**Four-axis gantry robot for bench production cells**

**Who needs it**
- Small electronics makers who dispense, solder and cut boards by hand.
- They want one robot that covers a whole tray of boards and also turns the tool.

**Work**
- Strokes: X 600, Y 500, Z 150 mm; R ±360°.
- Payload 3 kg with the tool; inertia 90 kg cm² about R.
- Speeds: 800 mm/s in X and Y, 400 mm/s in Z, 900°/s in R.
- Acceleration at full payload: 4 m/s² in X and Y, 1.8 m/s² in Z, 5,000°/s² in R.
- Repeatability: ±0.03 mm in X and Y, ±0.02 mm in Z.
- Steady cycling, two shifts a day.

**Fit**
- Bolts down from below onto the customer's flat base, inside his guard.
- The work lies in a well in that base, 60 mm below the mounting face. The tool end must reach it.
- Tool end: 10 mm h7, 20 mm long.
- Room, with everything that moves and its cables: 1,100 mm wide, 1,150 mm deep, 550 mm above the base.
- Mass: 20 kg.
- Our existing control cabinet supplies 48 V DC, 300 W for the motors and 24 V for the rest. Its cables plug in on the part that stands still.

**Surroundings**
- Indoors, with flux residue and glass-fibre dust from cut boards.
- Z must not drop when power fails.

**Business**
- 300 a year.
- Parts and labour under €4,000, without the cabinet.
- Made by a machining and sheet-metal shop. Its tumbler can't take long or limp parts, so those are deburred by hand. New tooling should serve several parts where it can.

---

## What the axes have to push

I budget 7.7 kg for the bridge with its Y slide, 6.8 kg for the head with its lift and shaft, and 3 kg of payload.

- X: 17.5 kg × 4 m/s² = 70 N.
- Y: 9.8 kg × 4 m/s² = 39 N.
- Z: 4.0 kg × (9.81 + 1.8) = 46 N, of which the payload is 35 N.
- R: 0.009 kg m² × 87.3 rad/s² = 0.79 N m.

Friction, rotors and screws come on top.

## Choices that set the layout

| Question | Options at the brief's limits | Choice |
|---|---|---|
| Drive one rail or both? | With one drive and the head at the far side, the bridge twists with (7.7 × 0.35 + 9.8 × 0.61) × 4 = 35 N m. A second drive removes this, but costs a screw, a motor and a driver. | One |
| Belt or screw for X? | A belt moving 100 mm a turn needs 1.1 N m for 70 N, and 0.03 mm is 0.11° of the motor. A 20 mm lead needs 0.22 N m, and 0.03 mm is 0.54°. | Screw |
| Where does the Z motor go? | Above its screw, motor and brake end at 464 + 60 + 30 = 554 mm, over the limit even without a coupling. Beside the screw the motor fits. | Beside, on a belt |
| Does the R motor ride on Z? | Riding, it adds 0.35 kg to the lift and a lead that flexes. A ball spline lets it stand still. | It stands still |

The cost aim settles the first row. If the driven carriage took the whole 35 N m, its two blocks, 63 mm apart, would see 550 N each, about a tenth of an MGN15C block's static rating.

## Long screws at 2,400 rpm

At 800 mm/s, a 20 mm lead turns at 2,400 rpm. The longest free piece of the X screw, from nut to far bearing, is 670 mm. With a core of about 10 mm, counted as pinned at both ends, it whirls at (π/0.67)² × 0.0025 × 5,120 = 281 rad/s, or 2,690 rpm. Screw makers allow 80 % of the whirling speed, but count the end in the bearing pair as clamped: over the 770 mm between bearings, (3.93/0.77)² × 0.0025 × 5,120 = 333 rad/s, or 3,180 rpm. The 80 % then needs a core of 10 × 2,400 / (0.8 × 3,180) = 9.43 mm, which the screw's maker must confirm. A 10 mm lead would need 4,800 rpm.

A preloaded bearing pair locates each screw at the motor end; the far bearing floats.

| Axis | Motor and gearing | Peak | Running, estimated | Needed |
|---|---|---|---|---|
| X | 0.8 N m, 20 mm lead | 225 N | 125 N | 70 N |
| Y | 0.42 N m, 20 mm lead | 118 N | 65 N | 39 N |
| Z | 0.5 N m, 10 mm lead | 265 N | 105 N | 46 N |
| R | 0.24 N m, 8 to 1 | 1.7 N m | 1.1 N m | 0.79 N m |

X and Y have closed-loop steppers. The lighter Z and R axes run open loop, which serves the cost aim.

## One slide, used three times

All three slides share a body 75 wide and 51 high: two 728 mm long, one 608. That is 2.06 m a robot, or 620 m a year from one die. The carriages share a second die.

Dust decides the top. A 0.1 mm steel band closes the slot, held by magnetic strips. Two guides in each carriage lift it, and rounded shoes in the carriage cover lay it down again. Over the guides' 35 mm radius it bends to 200,000 × 0.1 / 70 = 286 MPa, so it must be spring-hard.

Bumpers stand 3 mm beyond each end of the stroke. At full speed the X axis carries 17.5 × 0.8² / 2 = 5.6 J. Two bumpers of 150 N/mm take that in 6.1 mm, or about 7 mm with screw and rotor counted; 8.5 mm is free.

## A bridge with the head in front

The beam is 775 long and 88 high, and rests on ledges in two hollow brackets. Its 3 mm web alone, pinned between the inner bolts 653 mm apart, would sag 0.05 mm under the 96 N of head and payload. Ribs, lip and Y slide stiffen it further.

The shaft hangs about 115 mm in front of the Y guide. With all 96 N counted there, that is 11 N m. As X accelerates, the head's own mass, at most 0.2 m above the guide, adds 6.8 × 4 × 0.2 = 5 N m. Two blocks stand 45 N m each about the rail.

## A shaft that lifts and turns

The 16 mm spline shaft hangs in bearings in a lift block, which a ball screw moves along two 10 mm bars. Lower down it slides through a spline nut, turned by two belt stages: 15 to 40 and 20 to 60 teeth.

Payload, lift and shaft load the Z screw with 39 N, or 39 × 0.01 / 2π = 0.06 N m. The spring brake holds 0.2 N m. It stands on the screw's upper end: on the motor it would hold only as long as the belt is whole, and a torn belt would drop the tool on a hand below. A bracket on the top plate carries it over the pulley, where it ends at 464 + 28.5 + 30 = 522.5 mm, under a cover 526 high.

## What each piece is made of

| Pieces | Material | Process, and what it asks |
|---|---|---|
| Slide bodies, carriages, brackets, beam | aluminium 6063-T6 | Extruded, then milled at seats and holes, the carriages also at their ends |
| Slide housings, mounts, caps, clamps, spacers, stop plate, head plates, lift block | aluminium 6061-T6 | Milled; pocket corners suit the cutter |
| Spline and countershaft housings, spline pulley | aluminium 6061-T6 | Turned; the pulley's teeth are milled |
| Collars, shaft spacer, countershaft | stainless steel 303 | Turned |
| Guide bars | hardened shaft steel | Ground stock, tapped in the soft core |
| Carriage covers, band guides | acetal | Moulded; acetal, since they slide on the band |
| Motor plates, brake bracket, flags, retainer, socket plate, support rail's end plate | steel DC01 | Laser cut, bent where needed |
| Head covers, board bracket | aluminium 5052-H32 | Laser cut and bent; the cover's top is welded on |
| Bumpers | TPU; NBR in the head | Cut from tube |
| Junction board | FR4 | Made as a circuit board |

The beam, head cover and rear cover don't suit the tumbler. Their cut edges have a 0.25 mm break, partly brushed by hand. The three slide bodies are too long for it as well; their ends and holes are deburred by hand.

Guides, screws, spline, motors, brake, bearings, belts, couplings, bands, sensors and connectors are bought.

## Two loops of cable

Three sockets beside the X motor take the cabinet's cables. The head's 9 mm cable and the Y motor's lead roll in a flat loop beside the driven rail. The head's cable rolls again in an upright loop on the beam's lip. Its radius is 70 mm, 7.8 cable diameters. A board in the head shares it out to motors, brake and sensors.

## Building it and getting back in

1. Build each slide: strips, guide, carriage, end pieces, band and cover, with screw and motor in the two driven ones.
2. Bolt down the rails; add spacers, brackets, beam and Y slide. Dowels locate the spacers, brackets and Y slide; the beam rests on its ledges.
3. Build the spline drive on the head's bottom plate, lay in its second belt, and lower the lift over it as a cassette.
4. Add back plate, motors, the other two belts, the brake on its bracket and the board, hang the head, close its covers and plug in its cable.

The slide motors' mounts unscrew from the motor's side. The rear cover draws off far enough to be unplugged. Slots tension the head's belts. A new Z belt goes on only with the brake off its screw, so the lift must be propped first: nothing else holds it then.

## Against the brief

The buyer's answers on mass and on the Z screw's encoder, and the costing, hold up the model's release; carriage covers from one shared mould aren't drawn in it yet.

| Target | Verdict |
|---|---|
| Strokes: 600, 500, 150 mm; ±360° | Met; X, Y and Z run 3 mm further at each end, and R has no stop |
| Payload, speeds, accelerations | To be tested; the estimated running forces exceed those worked out above, but at full speed the X screw turns at 89 % of its whirling speed, or 75 % as screw makers count it, with its core still to be confirmed |
| Repeatability | To be tested, with the beam's twist |
| Two-shift duty | To be tested, above all the cable loops |
| Room, 1,100 × 1,150 × 550 mm | Met: 987 wide with the floor loop, 1,012 deep with the head fully forward, 526 high |
| Mass, 20 kg | Missed: about 22.0 kg by the parts budget. Thinner walls would cost stiffness, so I ask the buyer: may it weigh 22.5 kg, which leaves 0.5 kg for the budget's error? |
| Work 60 mm down | Met: the tip reaches 68 mm |
| Tool end | Met: 10 h7 by 20 |
| Bolted from below | Met: ten M5 threads in each rail |
| 48 V, 300 W; 24 V; fixed sockets | Sockets met; 24 V met, as brake and sensors take 0.083 + 2 × 0.015 = 0.11 A of 0.5 A; 48 V power to be tested |
| Dust and flux residue | To be tested; the shaft leaves the head through a 0.5 mm gap a side |
| Z holds without power | Holding met by calculation, 0.2 against 0.06 N m, even with a torn Z belt; how far Z sinks before the brake closes is to be tested. The customer's guard must have a switch, wired in series with the stop button, so that opening the guard closes the brake; while the guard is shut, a torn belt still lets the tool fall on the work. That stays open: I ask the buyer whether he wants an encoder on the Z screw that closes the brake, which isn't in the model |
| €4,000 | Not costed: parts and labour must be priced before release; one drive for two rails, shared dies and open-loop head motors serve it |
| 300 a year, shop's limits | Partly met: three of the four extrusion dies serve two or three pieces a robot, but the beam's die and the Y carriage cover's mould serve one each; six large pieces, the slide bodies among them, need deburring by hand. A flat laser-cut plate closes the support rail's end, where a moulded box would need a mould for one piece a robot; whether one mould with inserts can make both carriage covers has to be worked out |

Other trade-offs:

- Both rails guide sideways, so the support rail must be aligned while the bridge is run along it.
- The foremost 66 mm of X lies in front of the rails, and the well must reach there.
- Z and R don't notice lost steps.
- R finds home only within one turn.

design.py (build123d, millimetres) builds the pieces and their assembly, and ends with product, the parts list, where each made piece names the folder of its shop programs. Its other words: bodies: what moves as one, the first standing still; joins: how the copies of a body hold; joints: a tree, each at 0 in the pose drawn; stops: copies that meet at the end of a range; couples: gears, screws, belts and cables; cables: drawn only; order: each copy with the way it comes from, and how far; show: about six seconds of the product at work; stands: false if it is held, hung or bolted down; mounted: what a wall, door or bench holds; bends: pressed aside as the other moves; yearly: how many are made in a year; spec: the ratings, loads, sizes and flows of such a product; drives: what moves each axis; tools: tool points with their payload. Part 1 of 4:

FILE: design.py
"""Four-axis gantry robot on two rails: X 600, Y 500, Z 150, R +-360, payload 3 kg."""
import math
from functools import cache
from typing import NamedTuple

from build123d import *


UP, DOWN, RIGHT, LEFT, BACK, FRONT = (0, 0, 1), (0, 0, -1), (1, 0, 0), (-1, 0, 0), (0, 1, 0), (0, -1, 0)
PITCH = {2.5: 0.45, 3: 0.5, 4: 0.7, 5: 0.8, 6: 1.0}
CLEAR = {2.5: 2.9, 3: 3.4, 4: 4.5, 5: 5.5, 6: 6.6}
CAP_SEAT = {4: (8, 4.4), 5: (9.5, 5.5)}  # counterbores for ISO 4762 heads
SINK = {3: 6.72, 4: 8.96}  # countersinks for ISO 10642 heads
DRILL_ANGLE, LEAD_IN = 140, 0.5
EDGE_BREAK = 0.25  # of cut edges; it is drawn on the beam and the two bent covers, which are too large to be tumbled
THREAD_RUN_OUT, REAM_STOCK, REAM_RUN_OUT = 3, 0.16, 1  # pitches; mm on the diameter; mm
TIGHT, EASY, RUBBER_GRIP = -0.02, 0.02, 0.6  # on a seat's diameter: for what is pressed in, and for what slips in
DOWEL_DEEP, DOWEL_SLOT = 6, 2  # how far a dowel stands in each piece; the run of the slot that the second of a pair enters
OVERRUN = 3  # of X, Y and Z, from each end of the stroke to the bumper
JOURNAL = 0.005  # k5: on a journal that a bearing is pressed on; rings that a nut or a spigot clamps are a slip fit


class Slide(NamedTuple):
    stroke: int
    length: int  # of the body
    table: int  # the carriage's middle, from the far end
    housing: int
    mount: int
    rail_screws: int
    feet: int  # pairs of mounting threads
    hood_screws: int  # their pitch along the carriage cover


class Motor(NamedTuple):
    size: float
    holes: float  # their square
    pilot: float
    shaft: float
    flange: int
    stator: int
    bell: int
    encoder: int


# ---- The slides. x runs across, y from the far end to the motor, z up from the mounting face.
X_SLIDE = Slide(stroke=600, length=728, table=572, housing=50, mount=60, rail_screws=18, feet=5, hood_screws=68)
Y_SLIDE = Slide(stroke=500, length=608, table=300, housing=25, mount=54, rail_screws=15, feet=4, hood_screws=60)
SLIDE_W, SLIDE_H, TABLE_H, AXIS_H = 75, 51, 66, 34
SLIDE_WALL, SLIDE_FLOOR, SLOT_W, SIDE_GROOVE = 2, 2.5, 30, (33, 35.5)
RIB_H, SEAT_W, SEAT_H, SEAT_RIM = 8, 22, 5, 1  # the floor's ribs and the guide's seat
FOOT_GAUGE, FOOT_PITCH, FOOT_DOWELS = 48, 150, 300
RAIL_W, RAIL_H, RAIL_PITCH, RAIL_END, RAIL_SEAT = 15, 10, 40, 23, (6, 4.5)  # MGN15 guide
BLOCK_W, BLOCK_L, BLOCK_STEEL, BLOCK_TOP, BLOCK_HOLES = 32, 42.1, 26.7, SEAT_H + 16, (25, 20)  # MGN15C, two under each carriage
SCREW_D, SCREW_LEAD, SCREW_JOURNAL, SCREW_END = 12, 20, 8, 6
NUT_D, NUT_L, NUT_FLANGE, NUT_HOLES, NUT_EAR, NUT_FLOAT = 24, 34, 6, 32, (10, 3.5), 0.4
CORE_W, CORE_TOP, NECK_W, NECK_TOP, SOLE_T = 42, 46.5, 27, 48, 4.5
SHOULDER_H, SOLE_ROOM = 3, 0.5  # both blocks are pushed against one shoulder of the sole, the upper one on Y, and have room at the other
HOOD_INSET, CARRIAGE_INSET, BLOCK_INSET, NECK_INSET, CREST_INSET = 12.5, 18, 32.5, 34, 45.5  # from the body's end, at the end of the stroke
TABLE_UNDER, TABLE_W, TABLE_L, TABLE_HOLES = 52, 62, 48, (48, 30)
CHANNEL_W, CHANNEL_FLOOR, EAR_W, EAR_TOP = 39, 56, 66, 57.5  # the band's way through the table
HOOD_W, HOOD_FOOT, HOOD_H, HOOD_LEAN, HOOD_WALL = 74, 51.7, 14, 3, 1.5
HOOD_GAUGE, HOOD_NOTCH = 59, 8
HOOD_ROOT = HOOD_WALL / 2  # the radius of its inside corners
SHOE_W, SHOE_L, SHOE_DROP, SHOE_R = 34, 2.2, 0.55, 2  # the rounded shoes in the cover's ends that lay the band down
BAND_W, BAND_T, BAND_TONGUE, BAND_GRIP, BAND_ROOM = 37, 0.1, 26, 12, 0.3
BAND_TOP, BAND_RAMP, BAND_BEND = 58.5, (8, 23.5), 35  # its hump inside the carriage, from a guide's crest; it bends the band to 280 MPa
GUIDE_W, GUIDE_L, PEG_D, PEG_L, PEG_GAUGE, PEG_GRIP = 26, 16, 3, 3, 9, 0.08
MAGNET_T = 1
CAP_L, CAP_EDGE, CAP_RECESS = 12, 1, 2
LUG_L, LUG_IN, LUG_TOP, LUG_SCREW, SIDE_SCREW = 16, 22, 30, (25.5, 8), (6, 24)
NOTCH_H, NOTCH_L, NOTCH_DEEP = 11, 8, 2
FRONT_CLAMP_W, FRONT_CLAMP_FOOT, FRONT_CLAMP_TOP, FRONT_CLAMP_R, CLAMP_AT = 44, 19, 55.5, 4, -5
CLAMP_GAUGE, BAND_PINS = 33, 10
REAR_CLAMP_W, REAR_CLAMP_L, REAR_CLAMP_TOP, REAR_CLAMP_SEAT, REAR_CLAMP_RIB = 56, 25, 55, 52.7, (1, 12, 58)
REAR_CLAMP_SCREW, BAND_SETS = 19, (21, 6)
BUMPER_D, BUMPER_BORE, BUMPER_L, BUMPER_SEAT, BUMPER_WELL = 22, 14, 26, 2, 6  # 85 Shore A, 150 N/mm: full speed ends in 7 mm, of 8.5 that are free
CAP_COLLAR_D, CAP_COLLAR_L = 25, BUMPER_WELL - BUMPER_SEAT  # with it the end cap grips its bumper as deeply as the housing does
SPIGOT_D, SPIGOT_L, MOUNT_BORE, MOUNT_CIRCLE, MOUNT_GRIP, MOUNT_FLOOR = 25, 2, 20, 16, 10, 17
ACCESS_D, ACCESS_AT, Y_WAIST = 10, (-5, 14.5), (12, 0.5)  # the waist: from, deep
X_MOUNT_W, X_CAVITY, X_RECESS, Y_RECESS = 66, 36, (15, 12, 4.5, (1,)), (10.5, 6, 2.1, (1, -1))  # recesses: from the axis, flange, corner, above or below
COUPLING_D, COUPLING_L, COUPLING_HUB, COUPLING_SCREW = 19, 30, 10, (-6, -2.5)
SCREW_COLLAR = (8.1, 12, 3)  # bore, outside, length
X_POCKET = (8, 32.5, 22)  # from, to, deep
SUPPORT_PLATE = (50, -22, 15)  # its width; its foot and top, from the axis
MOTOR_56 = Motor(56.4, 47.14, 38.1, 6.35, 6, 30, 13, 10)  # NEMA 23 face
MOTOR_42 = Motor(42, 31, 22, 5, 11, 23, 20, 15)  # NEMA 17 face
MOTOR_SHAFT, MOTOR_PILOT = 20, 2
FIXED_BEARING, FAR_BEARING = (8, 22, 7), (6, 15, 5)  # 708 and 696
FAR_BEARING_AT, CLIP_T = -7.5, 0.7  # its outer ring floats
SHIM = (16, 22, 0.3)  # DIN 988, picked so that the mount's spigot closes the matched pair's outer rings, which preloads it
SCREW_THREAD, Z_THREAD, Z_SCREW_END = 12, 10, 5  # past the housing and the top plate; the pulley's seat passes through the Z lock nut

# ---- The bridge
RAIL_SPAN = 700
SPACER_L, SPACER_T, FOOT_ROWS = 84, 10, 68
BRACKET_W, BRACKET_H, BRACKET_FOOT, BRACKET_LEDGE, BOLT_PITCH = 122, 95, 10, 20, 47
BRACKET_TOE, BRACKET_HEEL, BRACKET_BASE, BRACKET_NECK, BRACKET_PAD = -41, 42, 26, 18, 1.5
DRIVEN_GAUGE = 38
BEAM_L, BEAM_T, BEAM_UNDER, BEAM_TOP, BEAM_PAD, BEAM_LIP = 775, 14, -39, 49, 2, (35, 10)
BEAM_PADS = (7, 29.5)
BEAM_WEB, BEAM_CLIPS, BEAM_ANCHOR = 5, (-30, -130, -240), 15
Y_FAR_END = 314
BRIDGE_Y = CAP_L + X_SLIDE.table
BEAM_Y, BRACKET_Z = BRIDGE_Y - BEAM_T, TABLE_H + SPACER_T
BEAM_Z = BRACKET_Z + BRACKET_LEDGE - BEAM_UNDER
BRACKET_X = (RAIL_SPAN - SLIDE_W + BRACKET_W) / 2
OVER_RAIL = BRACKET_X - RAIL_SPAN / 2
SOCKET_PLATE, SOCKET_TOP = (58, 72, 32), 60
SOCKET_D, SOCKET_FLAT, SOCKET_BARREL, SOCKET_TAIL, SOCKET_PLAY = 16, 7, 13, 20, 0.15
SOCKETS, SOCKET_KEYS = {"Head": (-58, -17), "Y": (-24, -17), "X": (-41, 13)}, {"Head": 0, "Y": 120, "X": 240}  # no plug fits another's socket
SOCKET_SCREWS, SOCKET_BOND = (36, -23), (-17, 19)
PLUG_GAP, PLUG_THREAD, PLUG_ELBOW, PLUG_TAIL = 5, 7.5, 22, 36
HEAD_CABLE, MOTOR_CABLE, CLIP_REACH, CLIP_WALL = 9, 5.5, 11, 1.2
LOOP_R = 70  # of the two loops that move: 7.8 diameters of the head's cable

# ---- The head. x and y count from the shaft, z from the floor.
Z_STROKE, R_RANGE = 150, 360
COVER_W, COVER_FRONT, COVER_CHAMFER, COVER_BACK, COVER_T = 140, -34, (17.5, 11), 124, 1.2
COVER_FOOT, OVERHANG, COVER_TOP = 140, 218, 526
SIDE_SCREWS, STAY_SCREWS, EARTH_SCREW = (150, 247, 344, 441), (73.5, (247, 344)), 126
REAR_SCREW, FLOOR_SCREW, COVER_HOLE = (116, 373), 6, 4.8
REAR_FLANGE, REAR_LIP, LIP_SCREWS = 17, 201, (100, 208)
PLATE_FRONT, PLATE_BACK, PLATE_FOOT, PLATE_TOP, PLATE_GROOVE = 35, 50, 117, 464, 1.5
COVER_PLAY = 0.4  # a side, for the bends' tolerance and the paint
INSIDE_W = COVER_W - 2 * (COVER_T + COVER_PLAY)
PLATE_WINDOW, BELT_WINDOW = (-52, 52, 285, 420), (18, 62, 219.5, 234.5)
PLATE_POCKETS, POCKET_DEEP = ((-56, 56, 157, 184), (-56, -26, 214, 233), (-54, -8, 256, 279)), 11
LEAD_HOLE = (-17, 229, 12)  # passes the sensor's plug
ADAPTER_W, ADAPTER_T, ADAPTER_FOOT, ADAPTER_TOP, ADAPTER_GAUGE, ADAPTER_ROWS = 70, 12, 102, 200, 58, (131, 192)
FLOOR_Z, FLOOR_T, FLOOR_GAUGE = 141, 10, 60
DECK_Z, DECK_T, TOP_T, DECK_W, DECK_FRONT, DECK_GAUGE = 238, 12, 14, 128, -19, 96
TOP_Z = PLATE_TOP - TOP_T
BAR_D, BAR_X, BAR_Y, BAR_SEAT, BUSH_D, BUSH_L, BUSH_WALL = 10, 54, 12, 3, 19, 29, 3.5  # LM10UU bushes
LIFT_H, LIFT_BUMPER, LIFT_BUMPER_D, LIFT_NOTCH, SHAFT_THREAD = 30, 7, 23, 17, 19
LIFT_Z, LIFT_BUMPER_BORE = TOP_Z - LIFT_BUMPER - OVERRUN - LIFT_H, BAR_D - RUBBER_GRIP
Z_SCREW_X, Z_SCREW_D, Z_LEAD, Z_NUT_D, Z_NUT_L, Z_NUT_FLANGE, Z_NUT_HOLES = -29, 10, 10, 23, 28, 5, 31
RETAINER_D, RETAINER_BORE, RETAINER_CIRCLE, RETAINER_GAP = 36, 15, 13, 0.4  # the gap makes it bear on the outer rings
TIP_Z, TIP_D, TIP_L, SHAFT_D = 82, 10, 20, 16
SPLINE_NUT_D, SPLINE_FLANGE_D, SPLINE_FLANGE_Z, SPLINE_FLANGE_T, SPLINE_CIRCLE = 30, 46, 187, 7, 19
HOUSING_D, HOUSING_H, HOUSING_SEAT, HOUSING_CIRCLE = 56, 36, 2, 24.5
HOUSING_Z = FLOOR_Z + FLOOR_T - HOUSING_SEAT
SPLINE_FOOT = HOUSING_Z - 5  # the nut's lower end
GROOVE_END = SPLINE_FOOT - OVERRUN - LIFT_BUMPER / 2  # the ball grooves' ends stay out of the nut until the upper bumpers are squeezed to half
POST_D, POST_H, POST_SCREWS, POST_ANGLE, POST_SLOT = 32, 38, 24, 12, 3  # the countershaft's housing
POST_Z = FLOOR_Z + FLOOR_T
COUNTER_TAIL, COUNTER_TOP, COUNTER_COLLAR, COUNTER_FLAT, COUNTER_GROOVE = 2.5, 80, (10, 4.5), 0.5, 7  # the pinion stands on the collar
SPLINE_BEARING, COUNTER_BEARING, SHAFT_BEARING, Z_BEARING = (30, 42, 7), (8, 16, 5), (12, 24, 6), (6, 19, 6)
SHAFT_COLLAR, Z_FOOT_BEARING, SHAFT_TOP = (12.1, 15.5, 2), DECK_Z + 5, LIFT_Z + LIFT_H + SHAFT_THREAD
SHAFT_SPACER = (*SHAFT_COLLAR[:2], LIFT_H - 2 * SHAFT_BEARING[2])  # the lock nut clamps through it, and spares the balls
BELT_PITCH, BELT_W, BELT_T, BELT_CORD, TOOTH_GAP, TOOTH_DEEP = 3, 6, 1.2, 0.38, 2, 1.25  # HTD 3M
R_MOTOR_TEETH, COUNTER_TEETH, PINION_TEETH, SPLINE_TEETH, Z_TEETH = 15, 40, 20, 60, 24
FIRST_BELT, SECOND_BELT, Z_BELT = 243, 222, 225  # pitch lengths
FIRST_BELT_Z, SECOND_BELT_Z, Z_BELT_Z, SET_SCREW_AT = 227, 198.5, 479, 8
PULLEY_RIM, PULLEY_FACE, PULLEY_HUB, PULLEY_BORE = (50, 2), 9, (44, 25), 20
PULLEY_Z = SPLINE_FLANGE_Z + SPLINE_FLANGE_T - PULLEY_RIM[1]
THIN, THICK = 1.5, 2.5  # sheet
R_FLAG_D, R_FLAG_REACH, R_FLAG_W, Z_FLAG_X, Z_FLAG, Z_FLAG_SCREWS, Z_SENSOR_Z = 46, 30, 6, 18, (19, 12.5, 20), (12, 10), 430
R_SENSOR_Z, SENSOR_HOLES = PULLEY_Z + PULLEY_HUB[1] + THIN / 2, 19
SHELF_W, SHELF_L, SHELF_LEG, SHELF_MOTOR, SHELF_SLOT, SHELF_SCREWS = 66, 62, 40, 38, 4, (54, 32)
R_MOTOR_X, R_SHELF_Z, Z_SHELF_Z, R_MOTOR_L, Z_MOTOR_L, BRAKE_L = 32, 240, 465, 47, 60, 30
BRAKE_ARCH, BRAKE_ARCH_Y, BRAKE_RELIEF = (66, 40, 27), (-12, 24), (-4, 8)  # the brake's bracket: over its feet, between its legs, under its top; the relief keeps it off the shaft's upper end
BRAKE_FEET, BRAKE_GAUGE, BRAKE_HUB = (56, 12), 30, (12, 12)  # the foot screws' gauge and y; the brake screws' gauge; the hub's diameter and length
BOARD_W, BOARD_H, BOARD_T, BOARD_HOLES, BOARD_Z, STANDOFF_L = 90, 46, 1.6, (82, 38), 326, 8
PLUGS = {"J1": (24, -13), "J2": (26, 14), "J3": (-20, -13), "J4": (6, 14), "J5": (-14, 14), "J6": (2, -13)}  # on the board
HEAD_SOCKET, HEAD_BOND = (42, 420), (58, 385)
HEAD_CLIP = (-2, BEAM_Z + BEAM_TOP + HEAD_CABLE / 2 + 2 * LOOP_R - CLIP_REACH)
STAY_FOOT, STAY_WEB, STAY_TOP, STAY_DEEP, STAY_RELIEF, STAY_GAUGE = 238, 300, 353, 32, 6, 116
CLINCH_HOLE, STANDOFF_HOLE = 5.4, 4.2
HEAD_X, HEAD_Y = Y_FAR_END - Y_SLIDE.table, BEAM_Y - TABLE_H - ADAPTER_T - PLATE_BACK


# ---- Sums
def pitch_r(teeth):
    return teeth * BELT_PITCH / (2 * math.pi)


def tip_r(teeth):
    return round(pitch_r(teeth) - BELT_CORD, 2)


def centres(length, small, large):
    """The distance between two pulleys that a belt of this length spans."""
    rest, step = length - math.pi * (pitch_r(small) + pitch_r(large)), pitch_r(large) - pitch_r(small)
    return round((rest + math.sqrt(rest ** 2 - 8 * step ** 2)) / 4, 1)


def polar(r, angle):
    return r * math.cos(math.radians(angle)), r * math.sin(math.radians(angle))


def spaced(middle, pitch, count):
    return [middle + pitch * (k - (count - 1) / 2) for k in range(count)]


def pair(gauge, middle=0):
    return spaced(middle, gauge, 2)


def margin(slide):
    return (slide.length - slide.stroke) / 2


def reach(slide, inset):
    """From the carriage's middle to what stands this far inside the body's end when the stroke ends."""
    return margin(slide) - inset


def rail_length(slide):
    return (slide.rail_screws - 1) * RAIL_PITCH + 2 * RAIL_END


def rail_spots(slide):
    return spaced(slide.length / 2, RAIL_PITCH, slide.rail_screws)


def block_spots(slide):
    return pair(2 * reach(slide, BLOCK_INSET))


def crests(slide):
    return pair(2 * reach(slide, CREST_INSET))


def stop_face(slide):
    """The carriage's face that meets the far bumper."""
    return -reach(slide, BUMPER_L - BUMPER_SEAT + OVERRUN)


def nut_face(slide):
    """The carriage's face for the nut's flange, which meets the other bumper."""
    return reach(slide, BUMPER_L - BUMPER_WELL + OVERRUN + NUT_FLANGE)


FIRST_SPAN = centres(FIRST_BELT, R_MOTOR_TEETH, COUNTER_TEETH)
SECOND_SPAN = centres(SECOND_BELT, PINION_TEETH, SPLINE_TEETH)
Z_SPAN = centres(Z_BELT, Z_TEETH, Z_TEETH)
POST_X, POST_Y = polar(SECOND_SPAN, POST_ANGLE)
FIRST_ANGLE = math.degrees(math.acos((R_MOTOR_X - POST_X) / FIRST_SPAN))
R_MOTOR_Y, Z_MOTOR_Y = POST_Y + polar(FIRST_SPAN, FIRST_ANGLE)[1], BAR_Y + Z_SPAN
R_RATIO = COUNTER_TEETH / R_MOTOR_TEETH * SPLINE_TEETH / PINION_TEETH
BAR_L = TOP_Z - DECK_Z - DECK_T + 2 * BAR_SEAT


# ---- Sketches and features
def outline(points):
    """A face through (a, b) corners; (a, b, r) rounds that corner."""
    with BuildSketch() as sketch:
        Polygon(*[p[:2] for p in points], align=None)
        for a, b, r in [p for p in points if len(p) == 3]:
            fillet(sketch.vertices().sort_by_distance((a, b, 0))[0], r)
    return sketch.sketch


def slot(run, width):
    with BuildSketch() as sketch:
        SlotCenterToCenter(run, width)
    return sketch.sketch


def flatted(play=0):
    """A socket's barrel, or with play its hole: the flat keeps it from turning."""
    with BuildSketch() as sketch:
        Circle(SOCKET_D / 2 + play)
        with Locations((SOCKET_FLAT + play, 0)):
            Rectangle(SOCKET_D, SOCKET_D, align=(Align.MIN, Align.CENTER), mode=Mode.SUBTRACT)
    return sketch.sketch


def eared(d, holes):
    """A ball nut's flange."""
    with BuildSketch() as sketch:
        Circle(d / 2)
        RectangleRounded(holes + 2 * NUT_EAR[1], NUT_EAR[0], 2)
        fillet(sketch.vertices().sort_by_distance((0, 0, 0))[:4], 2.5)
    return sketch.sketch


def mirrored(half):
    return half + [(-p[0], *p[1:]) for p in reversed(half)]


def corners(a0, a1, b0, b1, *r):
    return [(a0, b0, *r), (a1, b0, *r), (a1, b1, *r), (a0, b1, *r)]


def folded(path, t, r=None):
    """The section of a sheet that lies to the left of this path, bent with an inner radius of r, or else of t."""
    r = r or t
    ways = [(Vector(*b) - Vector(*a)).normalized() for a, b in zip(path, path[1:])]
    near, far = [], []
    for point, before, after in zip(path, ways[:1] + ways, ways + ways[-1:]):
        side = Vector(-before.Y - after.Y, before.X + after.X) * (t / (1 + before.dot(after)))
        turn = before.cross(after).Z
        radii = [(), ()] if abs(turn) < 1e-6 else [(r + t,), (r,)] if turn > 0 else [(r,), (r + t,)]
        near.append((*point, *radii[0]))
        far.append((point[0] + side.X, point[1] + side.Y, *radii[1]))
    return near + far[::-1]


def along_x(points, x0, x1, mode=Mode.ADD):
    extrude(Plane.YZ.offset(x0) * outline(points), x1 - x0, dir=RIGHT, mode=mode)


def along_y(points, y0, y1, mode=Mode.ADD):
    extrude(Plane.XZ.offset(-y0) * outline(points), y1 - y0, dir=BACK, mode=mode)


def along_z(points, z0, z1, mode=Mode.ADD):
    extrude(Plane.XY.offset(z0) * outline(points), z1 - z0, dir=UP, mode=mode)


def turned(profile, mode=Mode.ADD):
    revolve(Plane.XZ * outline(profile), Axis.Z, mode=mode)


def rod(d, z0, z1, mode=Mode.ADD):
    with Locations((0, 0, (z0 + z1) / 2)):
        Cylinder(d / 2, z1 - z0, mode=mode)


def stepped(z0, *steps):
    """The half section of a shaft from z0, through steps of (diameter, the z where it ends)."""
    profile = [(0, z0)]
    for d, z in steps:
        profile += [(d / 2, profile[-1][1]), (d / 2, z)]
    return profile + [(0, profile[-1][1])]


class Holes(NamedTuple):
    """Like holes of one piece. kind: drilled, flat (bottomed), tapped, reamed, milled, bored or slot."""
    name: str
    kind: str
    d: float
    depth: float
    at: list  # their mouths
    way: tuple  # into the piece
    through: bool = False
    seat: tuple = ()  # a counterbore: diameter, depth
    sink: float = 0  # a countersink's diameter
    along: tuple = ()  # the way that a slot runs

    @property
    def core(self):
        """Diameter and full depth of the drilled hole."""
        if self.kind == "tapped":
            return self.d - PITCH[self.d], self.depth + THREAD_RUN_OUT * PITCH[self.d]
        if self.kind == "reamed":
            return round(20 * (self.d - REAM_STOCK)) / 20, self.depth + REAM_RUN_OUT
        return self.d, self.depth

    @property
    def mouth(self):
        """The diameter of its countersink or lead-in."""
        return self.sink or (self.d + 2 * LEAD_IN if self.kind in ("reamed", "bored") else 0)


def clearance(name, m, depth, at, way, **head):
    return Holes(name, "drilled", CLEAR[m], depth, at, way, True, **head)


def dowel_slot(name, d, depth, at, way, along, through=False):
    """Clocks a piece on the second dowel of a pair, whatever their pitch."""
    return Holes(name, "slot", d + EASY, depth, [at], way, through, along=along)


def point_height(d):
    return d / 2 / math.tan(math.radians(DRILL_ANGLE / 2))


def hole_shape(holes):
    r, (core, deep) = holes.d / 2, holes.core
    if holes.seat:
        profile = [(holes.seat[0] / 2, 0), (holes.seat[0] / 2, holes.seat[1]), (r, holes.seat[1])]
    else:
        profile = [(holes.mouth / 2, 0), (r, holes.mouth / 2 - r)] if holes.mouth else [(r, 0)]
    profile.append((r, holes.depth))
    if holes.through or holes.kind in ("flat", "milled", "bored"):
        profile.append((0, holes.depth))
    else:
        profile += [(core / 2, holes.depth), (core / 2, deep)] * (core < holes.d) + [(0, deep + point_height(core))]
    with BuildPart() as shape:
        turned([(0, 0)] + [(a, -b) for a, b in profile])
    return shape.part


def facing(point, way):
    """Where a screw stands that goes in at this point, this way."""
    return Plane(origin=point, z_dir=-Vector(way)).location


def drill(*groups):
    for holes in groups:
        if holes.kind == "slot":
            extrude(Plane(holes.at[0], holes.along, holes.way) * slot(DOWEL_SLOT, holes.d), holes.depth, dir=holes.way, mode=Mode.SUBTRACT)
            continue
        shape = hole_shape(holes)
        with Locations(*[facing(point, holes.way) for point in holes.at]):
            add(shape, mode=Mode.SUBTRACT)


def heads(holes, sunk=0):
    """The places of the screws that go through these holes."""
    sunk += holes.seat[1] if holes.seat else 0
    return [facing(Vector(point) + Vector(holes.way) * sunk, holes.way) for point in holes.at]


# ---- The slides' holes
SIDE, LUG_SIDE = SLIDE_W / 2, SLIDE_W / 2 - SLIDE_WALL - 0.1
TABLE_SPOTS = [(x, y) for x in pair(TABLE_HOLES[0]) for y in pair(TABLE_HOLES[1])]
TABLE_DOWELS = [(x, 0) for x in pair(TABLE_HOLES[0])]
MOUNT_SPOTS = [(-MOUNT_CIRCLE, 0), (MOUNT_CIRCLE, 0), (0, -MOUNT_CIRCLE)]


def foot_dowels(slide):
    return [(FOOT_GAUGE / 2, y, 0) for y in pair(FOOT_DOWELS + FOOT_PITCH * (slide.feet % 2), slide.length / 2)]


def hood_spots(slide):
    return [(x, y) for x in pair(HOOD_GAUGE) for y in pair(slide.hood_screws)]


def body_holes(slide):
    ends = lambda y: (y, slide.length - y)
    return {
        "rail": Holes("rail threads", "tapped", 3, SEAT_H, [(0, y, 0) for y in rail_spots(slide)], UP, True),
        "lugs": clearance("lug screws", 4, RIB_H, [(x, y, 0) for y in ends(LUG_SCREW[1]) for x in pair(2 * LUG_SCREW[0])], UP, sink=SINK[4]),
        "feet": Holes("mounting threads", "tapped", 5, RIB_H, [(x, y, 0) for y in spaced(slide.length / 2, FOOT_PITCH, slide.feet) for x in pair(FOOT_GAUGE)], UP, True),
        "dowel": Holes("dowel hole", "reamed", 5 + EASY, RIB_H, foot_dowels(slide)[1:], UP, True),
        "slot": dowel_slot("dowel slot", 5, RIB_H, foot_dowels(slide)[0], UP, BACK, True),
        "left": clearance("left side screws", 3, SLIDE_WALL, [(-SIDE, y, SIDE_SCREW[1]) for y in ends(SIDE_SCREW[0])], RIGHT),
        "right": clearance("right side screws", 3, SLIDE_WALL, [(SIDE, y, SIDE_SCREW[1]) for y in ends(SIDE_SCREW[0])], LEFT)}


def lug_holes(way, collar=0):
    return {
        "lugs": Holes("lug threads", "tapped", 4, 9.5, [(x, way * LUG_SCREW[1], RIB_H) for x in pair(2 * LUG_SCREW[0])], UP),
        "left": Holes("left side thread", "tapped", 3, 7, [(-LUG_SIDE, way * SIDE_SCREW[0], SIDE_SCREW[1])], RIGHT),
        "right": Holes("right side thread", "tapped", 3, 7, [(LUG_SIDE, way * SIDE_SCREW[0], SIDE_SCREW[1])], LEFT),
        "bumper": Holes("bumper seat", "bored", BUMPER_D - RUBBER_GRIP, BUMPER_WELL, [(0, collar, AXIS_H)], (0, -way, 0))}


END_CAP_HOLES = lug_holes(1, CAP_COLLAR_L) | {
    "bearing": Holes("bearing bore", "bored", FAR_BEARING[1], CAP_L - CAP_RECESS - BUMPER_SEAT, [(0, -BUMPER_SEAT, AXIS_H)], FRONT, True),
    "clamp": Holes("clamp threads", "tapped", 4, 9, [(x, CLAMP_AT, SLIDE_H) for x in pair(CLAMP_GAUGE)], DOWN),
    "band": Holes("band threads", "tapped", 3, 6.5, [(x, CLAMP_AT, SLIDE_H) for x in pair(BAND_PINS)], DOWN)}
FRONT_CLAMP_T = FRONT_CLAMP_TOP - SLIDE_H - BAND_T
FRONT_CLAMP_HOLES = {
    "clamp": clearance("clamp screws", 4, FRONT_CLAMP_T, [(x, CLAMP_AT, FRONT_CLAMP_TOP) for x in pair(CLAMP_GAUGE)], DOWN, seat=(8.6, 2.9)),
    "band": clearance("band screws", 3, FRONT_CLAMP_T, [(x, CLAMP_AT, FRONT_CLAMP_TOP) for x in pair(BAND_PINS)], DOWN, sink=SINK[3])}
REAR_CLAMP_HOLES = {
    "clamp": clearance("clamp screws", 4, REAR_CLAMP_SEAT - SLIDE_H, [(x, REAR_CLAMP_SCREW, REAR_CLAMP_SEAT) for x in pair(CLAMP_GAUGE)], DOWN),
    "band": Holes("set screw threads", "tapped", 3, REAR_CLAMP_RIB[2] - SLIDE_H, [(x, BAND_SETS[1], REAR_CLAMP_RIB[2]) for x in pair(BAND_SETS[0])], DOWN, True)}
WELL_FLOOR = BLOCK_TOP + SOLE_T


def carriage_holes(slide):
    end, stop, nut = reach(slide, CARRIAGE_INSET), stop_face(slide), nut_face(slide)
    screws = [(x, y) for middle in block_spots(slide) for y in pair(BLOCK_HOLES[1], middle) for x in pair(BLOCK_HOLES[0])]
    return {
        "nut": Holes("nut seat", "milled", NUT_D + NUT_FLOAT, end - nut + NUT_L + 1, [(0, end, AXIS_H)], FRONT),
        "bumper": Holes("room for the bumper", "milled", NUT_D + NUT_FLOAT, end + stop, [(0, -end, AXIS_H)], BACK),
        "screw": Holes("way for the screw", "drilled", BUMPER_BORE, nut - NUT_L - 1 - stop, [(0, stop, AXIS_H)], BACK, True),
        "flange": Holes("nut threads", "tapped", 3, 7, [(x, nut, AXIS_H) for x in pair(NUT_HOLES)], FRONT),
        "block": clearance("block screws", 3, SOLE_T, [(x, y, WELL_FLOOR) for x, y in screws], DOWN),
        "wells": Holes("screw wells", "flat", 6.2, CHANNEL_FLOOR - WELL_FLOOR, [(x, y, CHANNEL_FLOOR) for x, y in screws if stop < y < nut], DOWN),
        "table": Holes("table threads", "tapped", 5, TABLE_H - TABLE_UNDER, [(x, y, TABLE_H) for x, y in TABLE_SPOTS], DOWN, True),
        "dowels": Holes("dowel holes", "reamed", 4 + TIGHT, DOWEL_DEEP, [(x, y, TABLE_H) for x, y in TABLE_DOWELS], DOWN),
        "hood": Holes("cover threads", "tapped", 3, EAR_TOP - TABLE_UNDER, [(x, y, EAR_TOP) for x, y in hood_spots(slide)], DOWN, True),
        "pegs": Holes("holes for the guides' pegs", "reamed", PEG_D, PEG_L + 0.5, [(x, y, CHANNEL_FLOOR) for y in crests(slide) for x in pair(PEG_GAUGE)], DOWN)}


def hood_holes(slide):
    return clearance("cover screws", 3, HOOD_WALL, [(x, y, EAR_TOP + HOOD_WALL) for x, y in hood_spots(slide)], DOWN)


def housing_holes(slide):
    """The nut's screws are tightened last, with the carriage run up to the housing, by a key through its two side threads."""
    end, recess, pack = slide.housing, SPIGOT_L + 0.2, SPIGOT_L + 2 * FIXED_BEARING[2] + SHIM[2]
    return lug_holes(-1) | {
        "spigot": Holes("spigot seat", "bored", SPIGOT_D, recess, [(0, end, AXIS_H)], FRONT),
        "bearings": Holes("bearing seat", "bored", FIXED_BEARING[1], pack - recess, [(0, end - recess, AXIS_H)], FRONT),
        "screw": Holes("way for the screw", "drilled", BUMPER_BORE, end - pack - BUMPER_WELL, [(0, BUMPER_WELL, AXIS_H)], BACK, True),
        "keys": Holes("ways for the key", "flat", 5, end - 13, [(x, 0, AXIS_H) for x in pair(NUT_HOLES)], BACK),
        "mount": Holes("mount threads", "tapped", 4, 11.5, [(x, end, AXIS_H + z) for x, z in MOUNT_SPOTS], FRONT),
        "clamp": Holes("clamp threads", "tapped", 4, 7.5, [(x, REAR_CLAMP_SCREW, SLIDE_H) for x in pair(CLAMP_GAUGE)], DOWN)}


def mount_holes(slide):
    """Its screws go in from the motor's side, so that it comes off a slide that stays bolted down."""
    return {
        "bore": Holes("way for the coupling", "drilled", MOUNT_BORE, MOUNT_FLOOR + SPIGOT_L, [(0, -SPIGOT_L, 0)], BACK, True),
        "wells": Holes("screw wells", "flat", 7.5, slide.mount - MOUNT_GRIP, [(x, slide.mount, z) for x, z in MOUNT_SPOTS], FRONT),
        "housing": clearance("housing screws", 4, MOUNT_GRIP, [(x, 0, z) for x, z in MOUNT_SPOTS], BACK)}


def square(gauge):
    return [(a, b) for a in pair(gauge) for b in pair(gauge)]


X_MOUNT_HOLES = mount_holes(X_SLIDE) | {
    "pilot": Holes("motor pilot", "bored", MOTOR_56.pilot + 0.05, 3, [(0, X_SLIDE.mount, 0)], FRONT),
    "cavity": Holes("coupling room", "milled", X_CAVITY, X_SLIDE.mount - MOUNT_FLOOR - 3, [(0, X_SLIDE.mount - 3, 0)], FRONT),
    "motor": Holes("motor threads", "tapped", 4, 7.5, [(x, X_SLIDE.mount, z) for x, z in square(MOTOR_56.holes)], FRONT),
    "access": Holes("clamp screw access", "drilled", ACCESS_D, X_MOUNT_W / 2 - 10, [(ACCESS_AT[0], X_SLIDE.mount - ACCESS_AT[1], X_MOUNT_W / 2)], DOWN, True),
    "sockets": Holes("socket plate threads", "tapped", 4, 8, [(-X_MOUNT_W / 2, y, SOCKET_TOP + SOCKET_SCREWS[1] - AXIS_H) for y in pair(SOCKET_SCREWS[0], X_SLIDE.mount / 2)], RIGHT)}
Y_MOUNT_HOLES = mount_holes(Y_SLIDE) | {
    "pilot": Holes("motor pilot", "bored", MOTOR_42.pilot + 0.05, Y_SLIDE.mount - MOUNT_FLOOR, [(0, Y_SLIDE.mount, 0)], FRONT),
    "motor": clearance("motor screws", 3, Y_RECESS[1], [(x, Y_SLIDE.mount, z) for x, z in square(MOTOR_42.holes)], FRONT),
    "access": Holes("clamp screw access", "drilled", ACCESS_D, MOTOR_42.size / 2 - 3, [(ACCESS_AT[0], Y_SLIDE.mount - ACCESS_AT[1], MOTOR_42.size / 2 - Y_WAIST[1])], DOWN, True)}


# ---- The slides' pieces
def body_section():
    inner, low, high = SIDE - SLIDE_WALL, *SIDE_GROOVE
    return mirrored([
        (SIDE - 1, 0, 1), (SIDE, 3), (SIDE, low), (SIDE - 2, low), (SIDE - 2, high), (SIDE, high), (SIDE - 1, SLIDE_H - 1, 1.5), (26, SLIDE_H),
        (BAND_W / 2, SLIDE_H), (BAND_W / 2, SLIDE_H - MAGNET_T), (SLOT_W / 2, SLIDE_H - MAGNET_T), (SLOT_W / 2, NECK_TOP), (inner - 0.5, NECK_TOP - 0.5, 2),
        (inner, high + 3), (inner - 2, high + 1.5), (inner - 2, low - 1), (inner, low - 2.5), (inner, SLIDE_FLOOR, 1), (30, SLIDE_FLOOR, 1), (30, RIB_H),
        (20, RIB_H), (20, SLIDE_FLOOR, 1), (SEAT_W / 2, SLIDE_FLOOR, 1), (SEAT_W / 2, SEAT_H + SEAT_RIM)])


def slide_body(slide):
    with BuildPart() as body:
        along_y(body_section(), 0, slide.length)
        along_y(corners(*pair(RAIL_W + 0.05), SEAT_H, SEAT_H + SEAT_RIM), 0, slide.length, Mode.SUBTRACT)  # the guide's seat
        drill(*body_holes(slide).values())
    return body.part


def make_x_body():
    return slide_body(X_SLIDE)


def make_y_body():
    return slide_body(Y_SLIDE)


END_OUTLINE = mirrored([(SIDE - 1, 0, 2), (SIDE, 10, 30), (SIDE, 38, 30), (SIDE - 1, SLIDE_H, 2.5)])
HOUSING_OUTLINE = mirrored([(SIDE - 1, 0, 2), (SIDE, 10, 30), (SIDE, 43, 1.5), (REAR_CLAMP_W / 2 + 1, SLIDE_H, 1.5)])
CLAMP_SECTION = [(-CAP_L, FRONT_CLAMP_FOOT), (CAP_RECESS - CAP_L, FRONT_CLAMP_FOOT), (CAP_RECESS - CAP_L, SLIDE_H + BAND_T), (1, SLIDE_H + BAND_T), (1, FRONT_CLAMP_TOP), (-CAP_L, FRONT_CLAMP_TOP)]


def lugs_and_notches(piece, way):
    """The lugs that enter the body, and the notches in which its side grooves end."""
    middle = sum(SIDE_GROOVE) / 2
    for side in (-1, 1):
        along_y(corners(side * LUG_IN, side * LUG_SIDE, RIB_H, LUG_TOP, 1), 0, way * LUG_L)
        along_y(corners(side * (SIDE - NOTCH_DEEP), side * (SIDE + 8), *pair(NOTCH_H, middle), 3.5), 0, -way * NOTCH_L, Mode.SUBTRACT)
    chamfer(piece.edges().group_by(Axis.Y, reverse=way > 0)[0], LEAD_IN)


def make_end_cap():
    with BuildPart() as cap:
        along_y(END_OUTLINE, -CAP_L, 0)
        chamfer(cap.faces().sort_by(Axis.Y)[0].edges(), CAP_EDGE)
        lugs_and_notches(cap, 1)
        with BuildSketch(Plane.XZ):
            with Locations((0, AXIS_H)):
                Circle(CAP_COLLAR_D / 2)
        extrude(amount=-CAP_COLLAR_L)
        along_y(corners(*pair(FRONT_CLAMP_W + 0.6), FRONT_CLAMP_FOOT - 0.3, SLIDE_H + 10, FRONT_CLAMP_R + 0.3), -CAP_L, CAP_RECESS - CAP_L, Mode.SUBTRACT)
        drill(*END_CAP_HOLES.values())
    return cap.part


def make_front_clamp():
    with BuildPart() as clamp:
        along_x(CLAMP_SECTION, *pair(FRONT_CLAMP_W))
        fillet(clamp.edges().filter_by(Axis.Y).group_by(Axis.Z)[0], FRONT_CLAMP_R)
        drill(*FRONT_CLAMP_HOLES.values())
    return clamp.part


def make_rear_clamp():
    with BuildPart() as clamp:
        along_z(corners(*pair(REAR_CLAMP_W), 0, REAR_CLAMP_L, 1), SLIDE_H, REAR_CLAMP_TOP)
        along_z(corners(*pair(REAR_CLAMP_W), *REAR_CLAMP_RIB[:2], 1), REAR_CLAMP_TOP, REAR_CLAMP_RIB[2])
        for side in (-1, 1):
            along_z(corners(side * (CLAMP_GAUGE / 2 - 4.5), side * REAR_CLAMP_W, REAR_CLAMP_SCREW - 4.5, 2 * REAR_CLAMP_L, 4.5), REAR_CLAMP_SEAT, REAR_CLAMP_TOP, Mode.SUBTRACT)
        along_z(corners(*pair(BAND_W + 5), -10, BAND_GRIP + 3, 4.5), SLIDE_H, SLIDE_H + BAND_ROOM, Mode.SUBTRACT)
        drill(*REAR_CLAMP_HOLES.values())
    return clamp.part


def make_x_housing():
    with BuildPart() as housing:
        along_y(HOUSING_OUTLINE, 0, X_SLIDE.housing)
        lugs_and_notches(housing, -1)
        for side in (-1, 1):  # pockets in the underside
            along_z(corners(side * X_POCKET[0], side * X_POCKET[1], 5, X_SLIDE.housing - 5, 5.5), 0, X_POCKET[2], Mode.SUBTRACT)
        drill(*housing_holes(X_SLIDE).values())
    return housing.part


def make_y_housing():
    with BuildPart() as housing:
        along_y(HOUSING_OUTLINE, 0, Y_SLIDE.housing)
        lugs_and_notches(housing, -1)
        drill(*housing_holes(Y_SLIDE).values())
    return housing.part


def octagon(size, corner):
    half = size / 2
    return mirrored([(half - corner, -half), (half, corner - half), (half, half - corner), (half - corner, half)])


def motor_mount(slide, size, recess, holes, waist=None):
    inside, flange, radius, sides = recess
    with BuildPart() as mount:
        along_y(octagon(size, 3), 0, slide.mount)
        with BuildSketch(Plane.XZ):
            Circle(SPIGOT_D / 2 - 0.02)
        extrude(amount=SPIGOT_L)
        for x, z in [(x, z) for x in (-1, 1) for z in sides]:  # recesses along its edges
            along_z(corners(x * inside, x * size, MOUNT_FLOOR, slide.mount - flange, radius), z * inside, z * size, Mode.SUBTRACT)
        for z in sides if waist else ():
            along_z(corners(*pair(size), waist[0], slide.mount - flange), z * (size / 2 - waist[1]), z * size, Mode.SUBTRACT)
        drill(*holes.values())
    return mount.part


def make_x_mount():
    return motor_mount(X_SLIDE, X_MOUNT_W, X_RECESS, X_MOUNT_HOLES)


def make_y_mount():
    return motor_mount(Y_SLIDE, MOTOR_42.size, Y_RECESS, Y_MOUNT_HOLES, Y_WAIST)


def above_rim(shell):
    """All edges but those of the underside."""
    return [edge for level in shell.edges().group_by(Axis.Z)[1:] for edge in level]


SUPPORT_PLATE_HOLES = clearance("screws", 4, THIN, [(x, THIN, 0) for x in pair(2 * MOUNT_CIRCLE)], FRONT)


def make_support_plate():  # it closes the housing that has no motor
    with BuildPart() as plate:
        along_y(corners(*pair(SUPPORT_PLATE[0]), *SUPPORT_PLATE[1:], 3), 0, THIN)
        drill(SUPPORT_PLATE_HOLES)
    return plate.part


SOLE_SEAT, SOLE_Z = (-BLOCK_W / 2 - SOLE_ROOM, BLOCK_W / 2), BLOCK_TOP - SHOULDER_H
CARRIAGE_SECTION = [(SOLE_SEAT[0], SOLE_Z), (SOLE_SEAT[0], BLOCK_TOP), (SOLE_SEAT[1], BLOCK_TOP), (SOLE_SEAT[1], SOLE_Z)] + mirrored([
    (CORE_W / 2, SOLE_Z, 1), (CORE_W / 2, CORE_TOP, 1), (NECK_W / 2, CORE_TOP, 0.5), (NECK_W / 2, TABLE_UNDER, 0.5),
    (EAR_W / 2, TABLE_UNDER, 0.5), (EAR_W / 2, EAR_TOP), (TABLE_W / 2, EAR_TOP), (TABLE_W / 2, TABLE_H), (CHANNEL_W / 2, TABLE_H), (CHANNEL_W / 2, CHANNEL_FLOOR, 0.5)])


def carriage(slide):
    end = reach(slide, CARRIAGE_INSET)
    with BuildPart() as body:
        along_y(CARRIAGE_SECTION, -end, end)
        for way, face in ((-1, stop_face(slide)), (1, nut_face(slide))):
            along_z(corners(*pair(HOOD_W), way * TABLE_L / 2, way * end), EAR_TOP, TABLE_H, Mode.SUBTRACT)
            along_z(corners(*pair(CHANNEL_W), way * reach(slide, NECK_INSET), way * 2 * end, 3.2), NECK_TOP, TABLE_H, Mode.SUBTRACT)  # the band's way up
            along_z(corners(*pair(HOOD_W), face, way * end), WELL_FLOOR, TABLE_UNDER, Mode.SUBTRACT)  # the sole reaches under the bumper
        drill(*carriage_holes(slide).values())
    return body.part


def make_x_carriage():
    return carriage(X_SLIDE)


def make_y_carriage():
    return carriage(Y_SLIDE)


STOP_PLATE_HOLES = clearance("screws", 3, NUT_FLANGE, [(x, 0, NUT_FLANGE) for x in pair(NUT_HOLES)], DOWN)


def make_stop_plate():  # it meets the support's bumper in place of a nut's flange
    with BuildPart() as plate:
        extrude(eared(NUT_D, NUT_HOLES), NUT_FLANGE)
        drill(STOP_PLATE_HOLES)
    return plate.part


def hood_body(slide, wall=0):
    """The carriage cover as one solid, or with a wall the room inside it."""
    top, lean, length = HOOD_FOOT + HOOD_H - wall, HOOD_LEAN * (1 - wall / HOOD_H) + wall, 2 * reach(slide, HOOD_INSET)
    with BuildPart() as hood:
        with BuildSketch(Plane.XY.offset(HOOD_FOOT)):
            RectangleRounded(HOOD_W - 2 * wall, length - 2 * wall, 3.5 - wall)
        with BuildSketch(Plane.XY.offset(top)):
            RectangleRounded(HOOD_W - 2 * lean, length - 2 * lean, 2.5 - wall)
        loft()
        for x, y in hood_spots(slide):  # notches for the screws
            side = math.copysign(1, x)
            notch = corners(*sorted((x - side * (HOOD_NOTCH / 2 + wall), side * HOOD_W)), *pair(HOOD_NOTCH + 2 * wall, y))
            extrude(Plane.XY.offset(EAR_TOP + HOOD_WALL - wall) * outline(notch), HOOD_H, taper=-2, mode=Mode.SUBTRACT)
        fillet([edge for edge in hood.edges() if edge.is_interior], HOOD_ROOT + wall)
        if wall:
            fillet(above_rim(hood), HOOD_ROOT)
    return hood.part


def carriage_cover(slide):
    end, ceiling = reach(slide, HOOD_INSET), HOOD_FOOT + HOOD_H - HOOD_WALL
    shoe = [(end - SHOE_L, HOOD_FOOT), (end - SHOE_L / 2, HOOD_FOOT - SHOE_DROP, SHOE_R), (end - 0.1, HOOD_FOOT), (end - HOOD_LEAN - 1, ceiling)]
    with BuildPart() as hood:
        add(hood_body(slide))
        add(hood_body(slide, HOOD_WALL), mode=Mode.SUBTRACT)
        for side in (-1, 1):
            along_z(corners(side * (CHANNEL_W / 2 - 0.3), side * (TABLE_W / 2 + 0.3), *pair(TABLE_L + 0.6), 0.5), TABLE_H - 3, TABLE_H, Mode.SUBTRACT)  # a window for the table
            along_x([(side * y, *rest) for y, *rest in shoe], *pair(SHOE_W))  # a shoe
        drill(hood_holes(slide))
    return hood.part


def make_x_carriage_cover():
    return carriage_cover(X_SLIDE)


def make_y_carriage_cover():
    return carriage_cover(Y_SLIDE)


def make_band_guide():
    with BuildPart() as guide:
        with BuildSketch(Plane.XY.offset(CHANNEL_FLOOR)):
            RectangleRounded(GUIDE_W, GUIDE_L, 1)
        extrude(amount=BAND_TOP - CHANNEL_FLOOR + 1, taper=1.5)
        with Locations((0, 0, BAND_TOP - BAND_BEND)):
            Cylinder(BAND_BEND, 2 * GUIDE_W, rotation=(0, 90, 0), mode=Mode.INTERSECT)
        with BuildSketch(Plane.XY.offset(CHANNEL_FLOOR)):
            with Locations(*[(x, 0) for x in pair(PEG_GAUGE)]):
                Circle((PEG_D + PEG_GRIP) / 2)
        extrude(amount=-PEG_L)
        chamfer(guide.edges().group_by(Axis.Z)[0], 0.3)
    return guide.part


@cache
def ring(bore, d, length):
    with BuildPart() as part:
        turned(corners(bore / 2, d / 2, 0, length))
    return part.part


def make_slide_bumper():
    return ring(BUMPER_BORE, BUMPER_D, BUMPER_L)


def make_lift_bumper():
    return ring(LIFT_BUMPER_BORE, LIFT_BUMPER_D, LIFT_BUMPER)


def make_screw_collar():
    return ring(*SCREW_COLLAR)


def make_shaft_collar():
    return ring(*SHAFT_COLLAR)


def make_shaft_spacer():
    return ring(*SHAFT_SPACER)


# ---- The bridge
def foot_columns(driven):
    """Where the bracket's screws stand, counted from the rail's middle."""
    return pair(DRIVEN_GAUGE if driven else BOLT_PITCH)

def spacer_holes(driven):
    return {
        "table": clearance("table screws", 5, SPACER_T, [(x, y, SPACER_T) for x, y in TABLE_SPOTS], DOWN, seat=CAP_SEAT[5]),
        "bracket": Holes("bracket threads", "tapped", 5 if driven else 6, SPACER_T, [(x, y, SPACER_T) for x in foot_columns(driven) for y in pair(FOOT_ROWS)], DOWN, True),
        "table dowel": Holes("hole for the table's dowel", "reamed", 4 + EASY, SPACER_T, [(*TABLE_DOWELS[1], SPACER_T)], DOWN, True),
        "table slot": dowel_slot("slot for the table's dowel", 4, SPACER_T, (*TABLE_DOWELS[0], SPACER_T), DOWN, RIGHT, True),
        "dowels": Holes("dowel holes", "reamed", 4 + TIGHT, SPACER_T, [(0, y, SPACER_T) for y in pair(FOOT_ROWS)], DOWN, True)}


def spacer(driven):
    with BuildPart() as plate:
        along_z(corners(*pair(SLIDE_W), *pair(SPACER_L), 0.5), 0, SPACER_T)
        drill(*spacer_holes(driven).values())
    return plate.part


def make_left_spacer():
    return spacer(True)


def make_right_spacer():
    return spacer(False)


LOW_BOLT, HIGH_BOLT = pair(FOOT_GAUGE, BEAM_Z - BRACKET_Z)
BRACKET_SECTION = [
    (BRACKET_TOE, 0, 0.5), (BRACKET_HEEL, 0, 0.5), (BRACKET_HEEL, BRACKET_FOOT, 0.5), (BRACKET_BASE, BRACKET_FOOT, 1), (BRACKET_BASE, 42, 3), (BRACKET_NECK, 56, 3),
    (BRACKET_NECK, BRACKET_H, 1.5), (BRACKET_PAD, BRACKET_H, 1.5), (BRACKET_PAD, HIGH_BOLT + 6.5), (0, HIGH_BOLT + 5), (0, HIGH_BOLT - 6), (BRACKET_PAD, HIGH_BOLT - 7.5),
    (BRACKET_PAD, LOW_BOLT + 6.5), (0, LOW_BOLT + 5), (0, LOW_BOLT - 6), (BRACKET_PAD, LOW_BOLT - 7.5), (BRACKET_PAD, BRACKET_LEDGE, 1), (-13, BRACKET_LEDGE, 2),
    (-27, BRACKET_FOOT, 2), (BRACKET_TOE, BRACKET_FOOT, 0.5)]
BRACKET_VOIDS = [
    corners(5, 14.5, 61, 77, 2), [(5, 41, 2), (22, 41, 1.5), (14.5, 57, 2), (5, 57, 2)], corners(5, 22, 4, 28, 2),
    [(-21, 4, 2), (1.5, 4, 2), (1.5, 16, 2), (-11.5, 16, 2), (-21, 9.5, 2)], corners(7.5, 11.5, 88.5, 92.5, 1.5)]


def bracket_holes(driven):
    rail = OVER_RAIL if driven else -OVER_RAIL
    columns = [rail + x for x in foot_columns(driven)] + [BOLT_PITCH] * (not driven)
    bolts = spaced(0, BOLT_PITCH, 3)[driven:]
    holes = {
        "foot": clearance("foot screws", 5 if driven else 6, BRACKET_FOOT, [(x, y, 0) for x in columns for y in pair(FOOT_ROWS)], UP),
        "dowel": Holes("dowel hole", "reamed", 4 + EASY, BRACKET_FOOT, [(rail, FOOT_ROWS / 2, 0)], UP, True),
        "slot": dowel_slot("dowel slot", 4, DOWEL_DEEP + 1, (rail, -FOOT_ROWS / 2, 0), UP, BACK),
        "low": clearance("lower beam bolts", 6, BRACKET_BASE, [(x, BRACKET_BASE, LOW_BOLT) for x in bolts], FRONT),
        "high": clearance("upper beam bolts", 6, BRACKET_NECK, [(x, BRACKET_NECK, HIGH_BOLT) for x in bolts], FRONT)}
    if driven:
        holes["lead"] = Holes("lead clip thread", "tapped", 4, 8, [(-BRACKET_W / 2, BRACKET_BASE / 2, LOW_BOLT)], RIGHT)
        holes["clip"] = Holes("cable clip thread", "tapped", 4, 8, [(rail, BRACKET_BASE, LOW_BOLT)], FRONT)
    return holes


def bracket(driven):
    with BuildPart() as angle:
        along_x(BRACKET_SECTION, *pair(BRACKET_W))
        for void in BRACKET_VOIDS:
            along_x(void, *pair(BRACKET_W), Mode.SUBTRACT)
        drill(*bracket_holes(driven).values())
    return angle.part


def make_left_bracket():
    return bracket(True)


def make_right_bracket():
    return bracket(False)


LIP_END, LIP_UNDER = BEAM_LIP[0], BEAM_TOP - BEAM_LIP[1]
BEAM_SECTION = [
    (BEAM_PAD, BEAM_UNDER, 0.5), (BEAM_T - 1, BEAM_UNDER, 0.5), (BEAM_T - 1, BEAM_UNDER + 2.5, 0.5), (BEAM_WEB, BEAM_UNDER + 2.5, 2), (BEAM_WEB, -31, 2),
    (BEAM_T, -30), (BEAM_T, -18), (BEAM_WEB, -17, 2), (BEAM_WEB, -9.5, 2), (BEAM_T - 1, -9, 1), (BEAM_T - 1, 9, 1), (BEAM_WEB, 9.5, 2), (BEAM_WEB, 17, 2),
    (BEAM_T, 18), (BEAM_T, 30), (BEAM_WEB, 31, 2), (BEAM_WEB, LIP_UNDER, 2), (LIP_END, LIP_UNDER, 0.5), (LIP_END, LIP_UNDER + 3),
    (LIP_END - 2, LIP_UNDER + 3), (LIP_END - 2, LIP_UNDER + 2), (LIP_END - 8, LIP_UNDER + 2, 1), (LIP_END - 8, BEAM_TOP - 2, 1), (LIP_END - 2, BEAM_TOP - 2),
    (LIP_END - 2, BEAM_TOP - 3), (LIP_END, BEAM_TOP - 3), (LIP_END, BEAM_TOP, 0.5), (BEAM_PAD, BEAM_TOP, 1),
    *[corner for high, low in (BEAM_PADS[::-1], (-BEAM_PADS[0], -BEAM_PADS[1])) for corner in ((BEAM_PAD, high + 1), (0, high), (0, low), (BEAM_PAD, low - 1))]]
BEAM_VOIDS = [corners(4.5, BEAM_T - 3, -7, 7, 1.5), corners(4.5, LIP_END - 10.5, LIP_UNDER + 2, BEAM_TOP - 2, 2)]
BEAM_HOLES = {
    "brackets": Holes("bracket threads", "tapped", 6, BEAM_T, [(s * x, BEAM_T, z) for s in (-1, 1) for x in (BRACKET_X - BOLT_PITCH, BRACKET_X) for z in pair(FOOT_GAUGE)], FRONT, True),
    "slide": clearance("slide screws", 5, BEAM_T, [(Y_FAR_END - y, BEAM_T, x) for x, y, _ in body_holes(Y_SLIDE)["feet"].at], FRONT, seat=(CAP_SEAT[5][0], 1.5)),
    "dowels": Holes("dowel holes", "reamed", 5 + TIGHT, BEAM_T, [(Y_FAR_END - y, BEAM_T, x) for x, y, _ in foot_dowels(Y_SLIDE)], FRONT, True),
    "clips": Holes("cable clip threads", "tapped", 4, 8, [(x, BEAM_T, -FOOT_GAUGE / 2) for x in BEAM_CLIPS], FRONT)}


def make_beam():
    with BuildPart() as beam:
        along_x(BEAM_SECTION, *pair(BEAM_L))
        for void in BEAM_VOIDS:
            along_x(void, *pair(BEAM_L), Mode.SUBTRACT)
        chamfer(beam.faces().filter_by(Axis.X).edges(), EDGE_BREAK)
        drill(*BEAM_HOLES.values())
    return beam.part


SOCKET_PATH = [(0, -SOCKET_PLATE[2]), (0, 0), (-SOCKET_PLATE[1], 0)]
SOCKET_PLATE_HOLES = {
    "bond": Holes("clinch nut", "drilled", CLINCH_HOLE, THICK, [(*SOCKET_BOND, -THICK)], UP, True),
    "screws": clearance("screws", 4, THICK, [(-THICK, y, SOCKET_SCREWS[1]) for y in pair(SOCKET_SCREWS[0])], RIGHT)}


def make_socket_plate():
    with BuildPart() as plate:
        along_y(folded(SOCKET_PATH, THICK), *pair(SOCKET_PLATE[0]))
        for x, y in SOCKETS.values():
            extrude(Pos(x, y) * flatted(SOCKET_PLAY), -THICK, mode=Mode.SUBTRACT)
        drill(*SOCKET_PLATE_HOLES.values())
    return plate.part


# ---- The head's frame
SHELF_EDGE, PLATE_MIDDLE = PLATE_FRONT + PLATE_GROOVE, (PLATE_FRONT + PLATE_BACK) / 2
SHELVES = [(FLOOR_Z, FLOOR_T, FLOOR_GAUGE), (DECK_Z, DECK_T, DECK_GAUGE), (TOP_Z, TOP_T, DECK_GAUGE)]
GROOVE_ROOM = (0.1, 0.1, 0.5)  # a side: the guide bars alone set the top plate's height
PLATE_T, ADAPTER_BACK = PLATE_BACK - PLATE_FRONT, PLATE_BACK + ADAPTER_T
ADAPTER_HOLES = {
    "table": clearance("table screws", 5, ADAPTER_T, [(-y, PLATE_BACK, BEAM_Z + x) for x, y in TABLE_SPOTS], BACK, seat=CAP_SEAT[5]),
    "table dowel": Holes("hole for the table's dowel", "reamed", 4 + EASY, ADAPTER_T, [(0, ADAPTER_BACK, BEAM_Z + TABLE_DOWELS[1][0])], FRONT, True),
    "table slot": dowel_slot("slot for the table's dowel", 4, DOWEL_DEEP + 1, (0, ADAPTER_BACK, BEAM_Z + TABLE_DOWELS[0][0]), FRONT, UP),
    "dowels": Holes("dowel holes", "reamed", 4 + TIGHT, ADAPTER_T, [(0, ADAPTER_BACK, z) for z in ADAPTER_ROWS], FRONT, True),
    "low": Holes("head threads", "tapped", 5, ADAPTER_T, [(x, PLATE_BACK, ADAPTER_ROWS[0]) for x in pair(ADAPTER_GAUGE)], BACK, True),
    "high": clearance("head screws", 5, ADAPTER_T, [(x, ADAPTER_BACK, ADAPTER_ROWS[1]) for x in pair(ADAPTER_GAUGE)], FRONT)}


def make_adapter_plate():
    with BuildPart() as plate:
        along_y(corners(*pair(ADAPTER_W), ADAPTER_FOOT, ADAPTER_TOP, 1), PLATE_BACK, ADAPTER_BACK)
        drill(*ADAPTER_HOLES.values())
    return plate.part


R_SHELF, Z_SHELF = Pos(R_MOTOR_X, PLATE_BACK, R_SHELF_Z) * Rot(0, 180, 0), Pos(Z_SCREW_X, PLATE_BACK, Z_SHELF_Z)
SHELF_SPOTS = [(x, z) for middle, z in ((R_MOTOR_X, R_SHELF_Z + SHELF_SCREWS[1]), (Z_SCREW_X, Z_SHELF_Z - SHELF_SCREWS[1])) for x in pair(SHELF_SCREWS[0], middle)]
SENSOR_SPOTS = [(0, z) for z in pair(SENSOR_HOLES, R_SENSOR_Z)] + [(x, Z_SENSOR_Z) for x in pair(SENSOR_HOLES, Z_FLAG_X)]
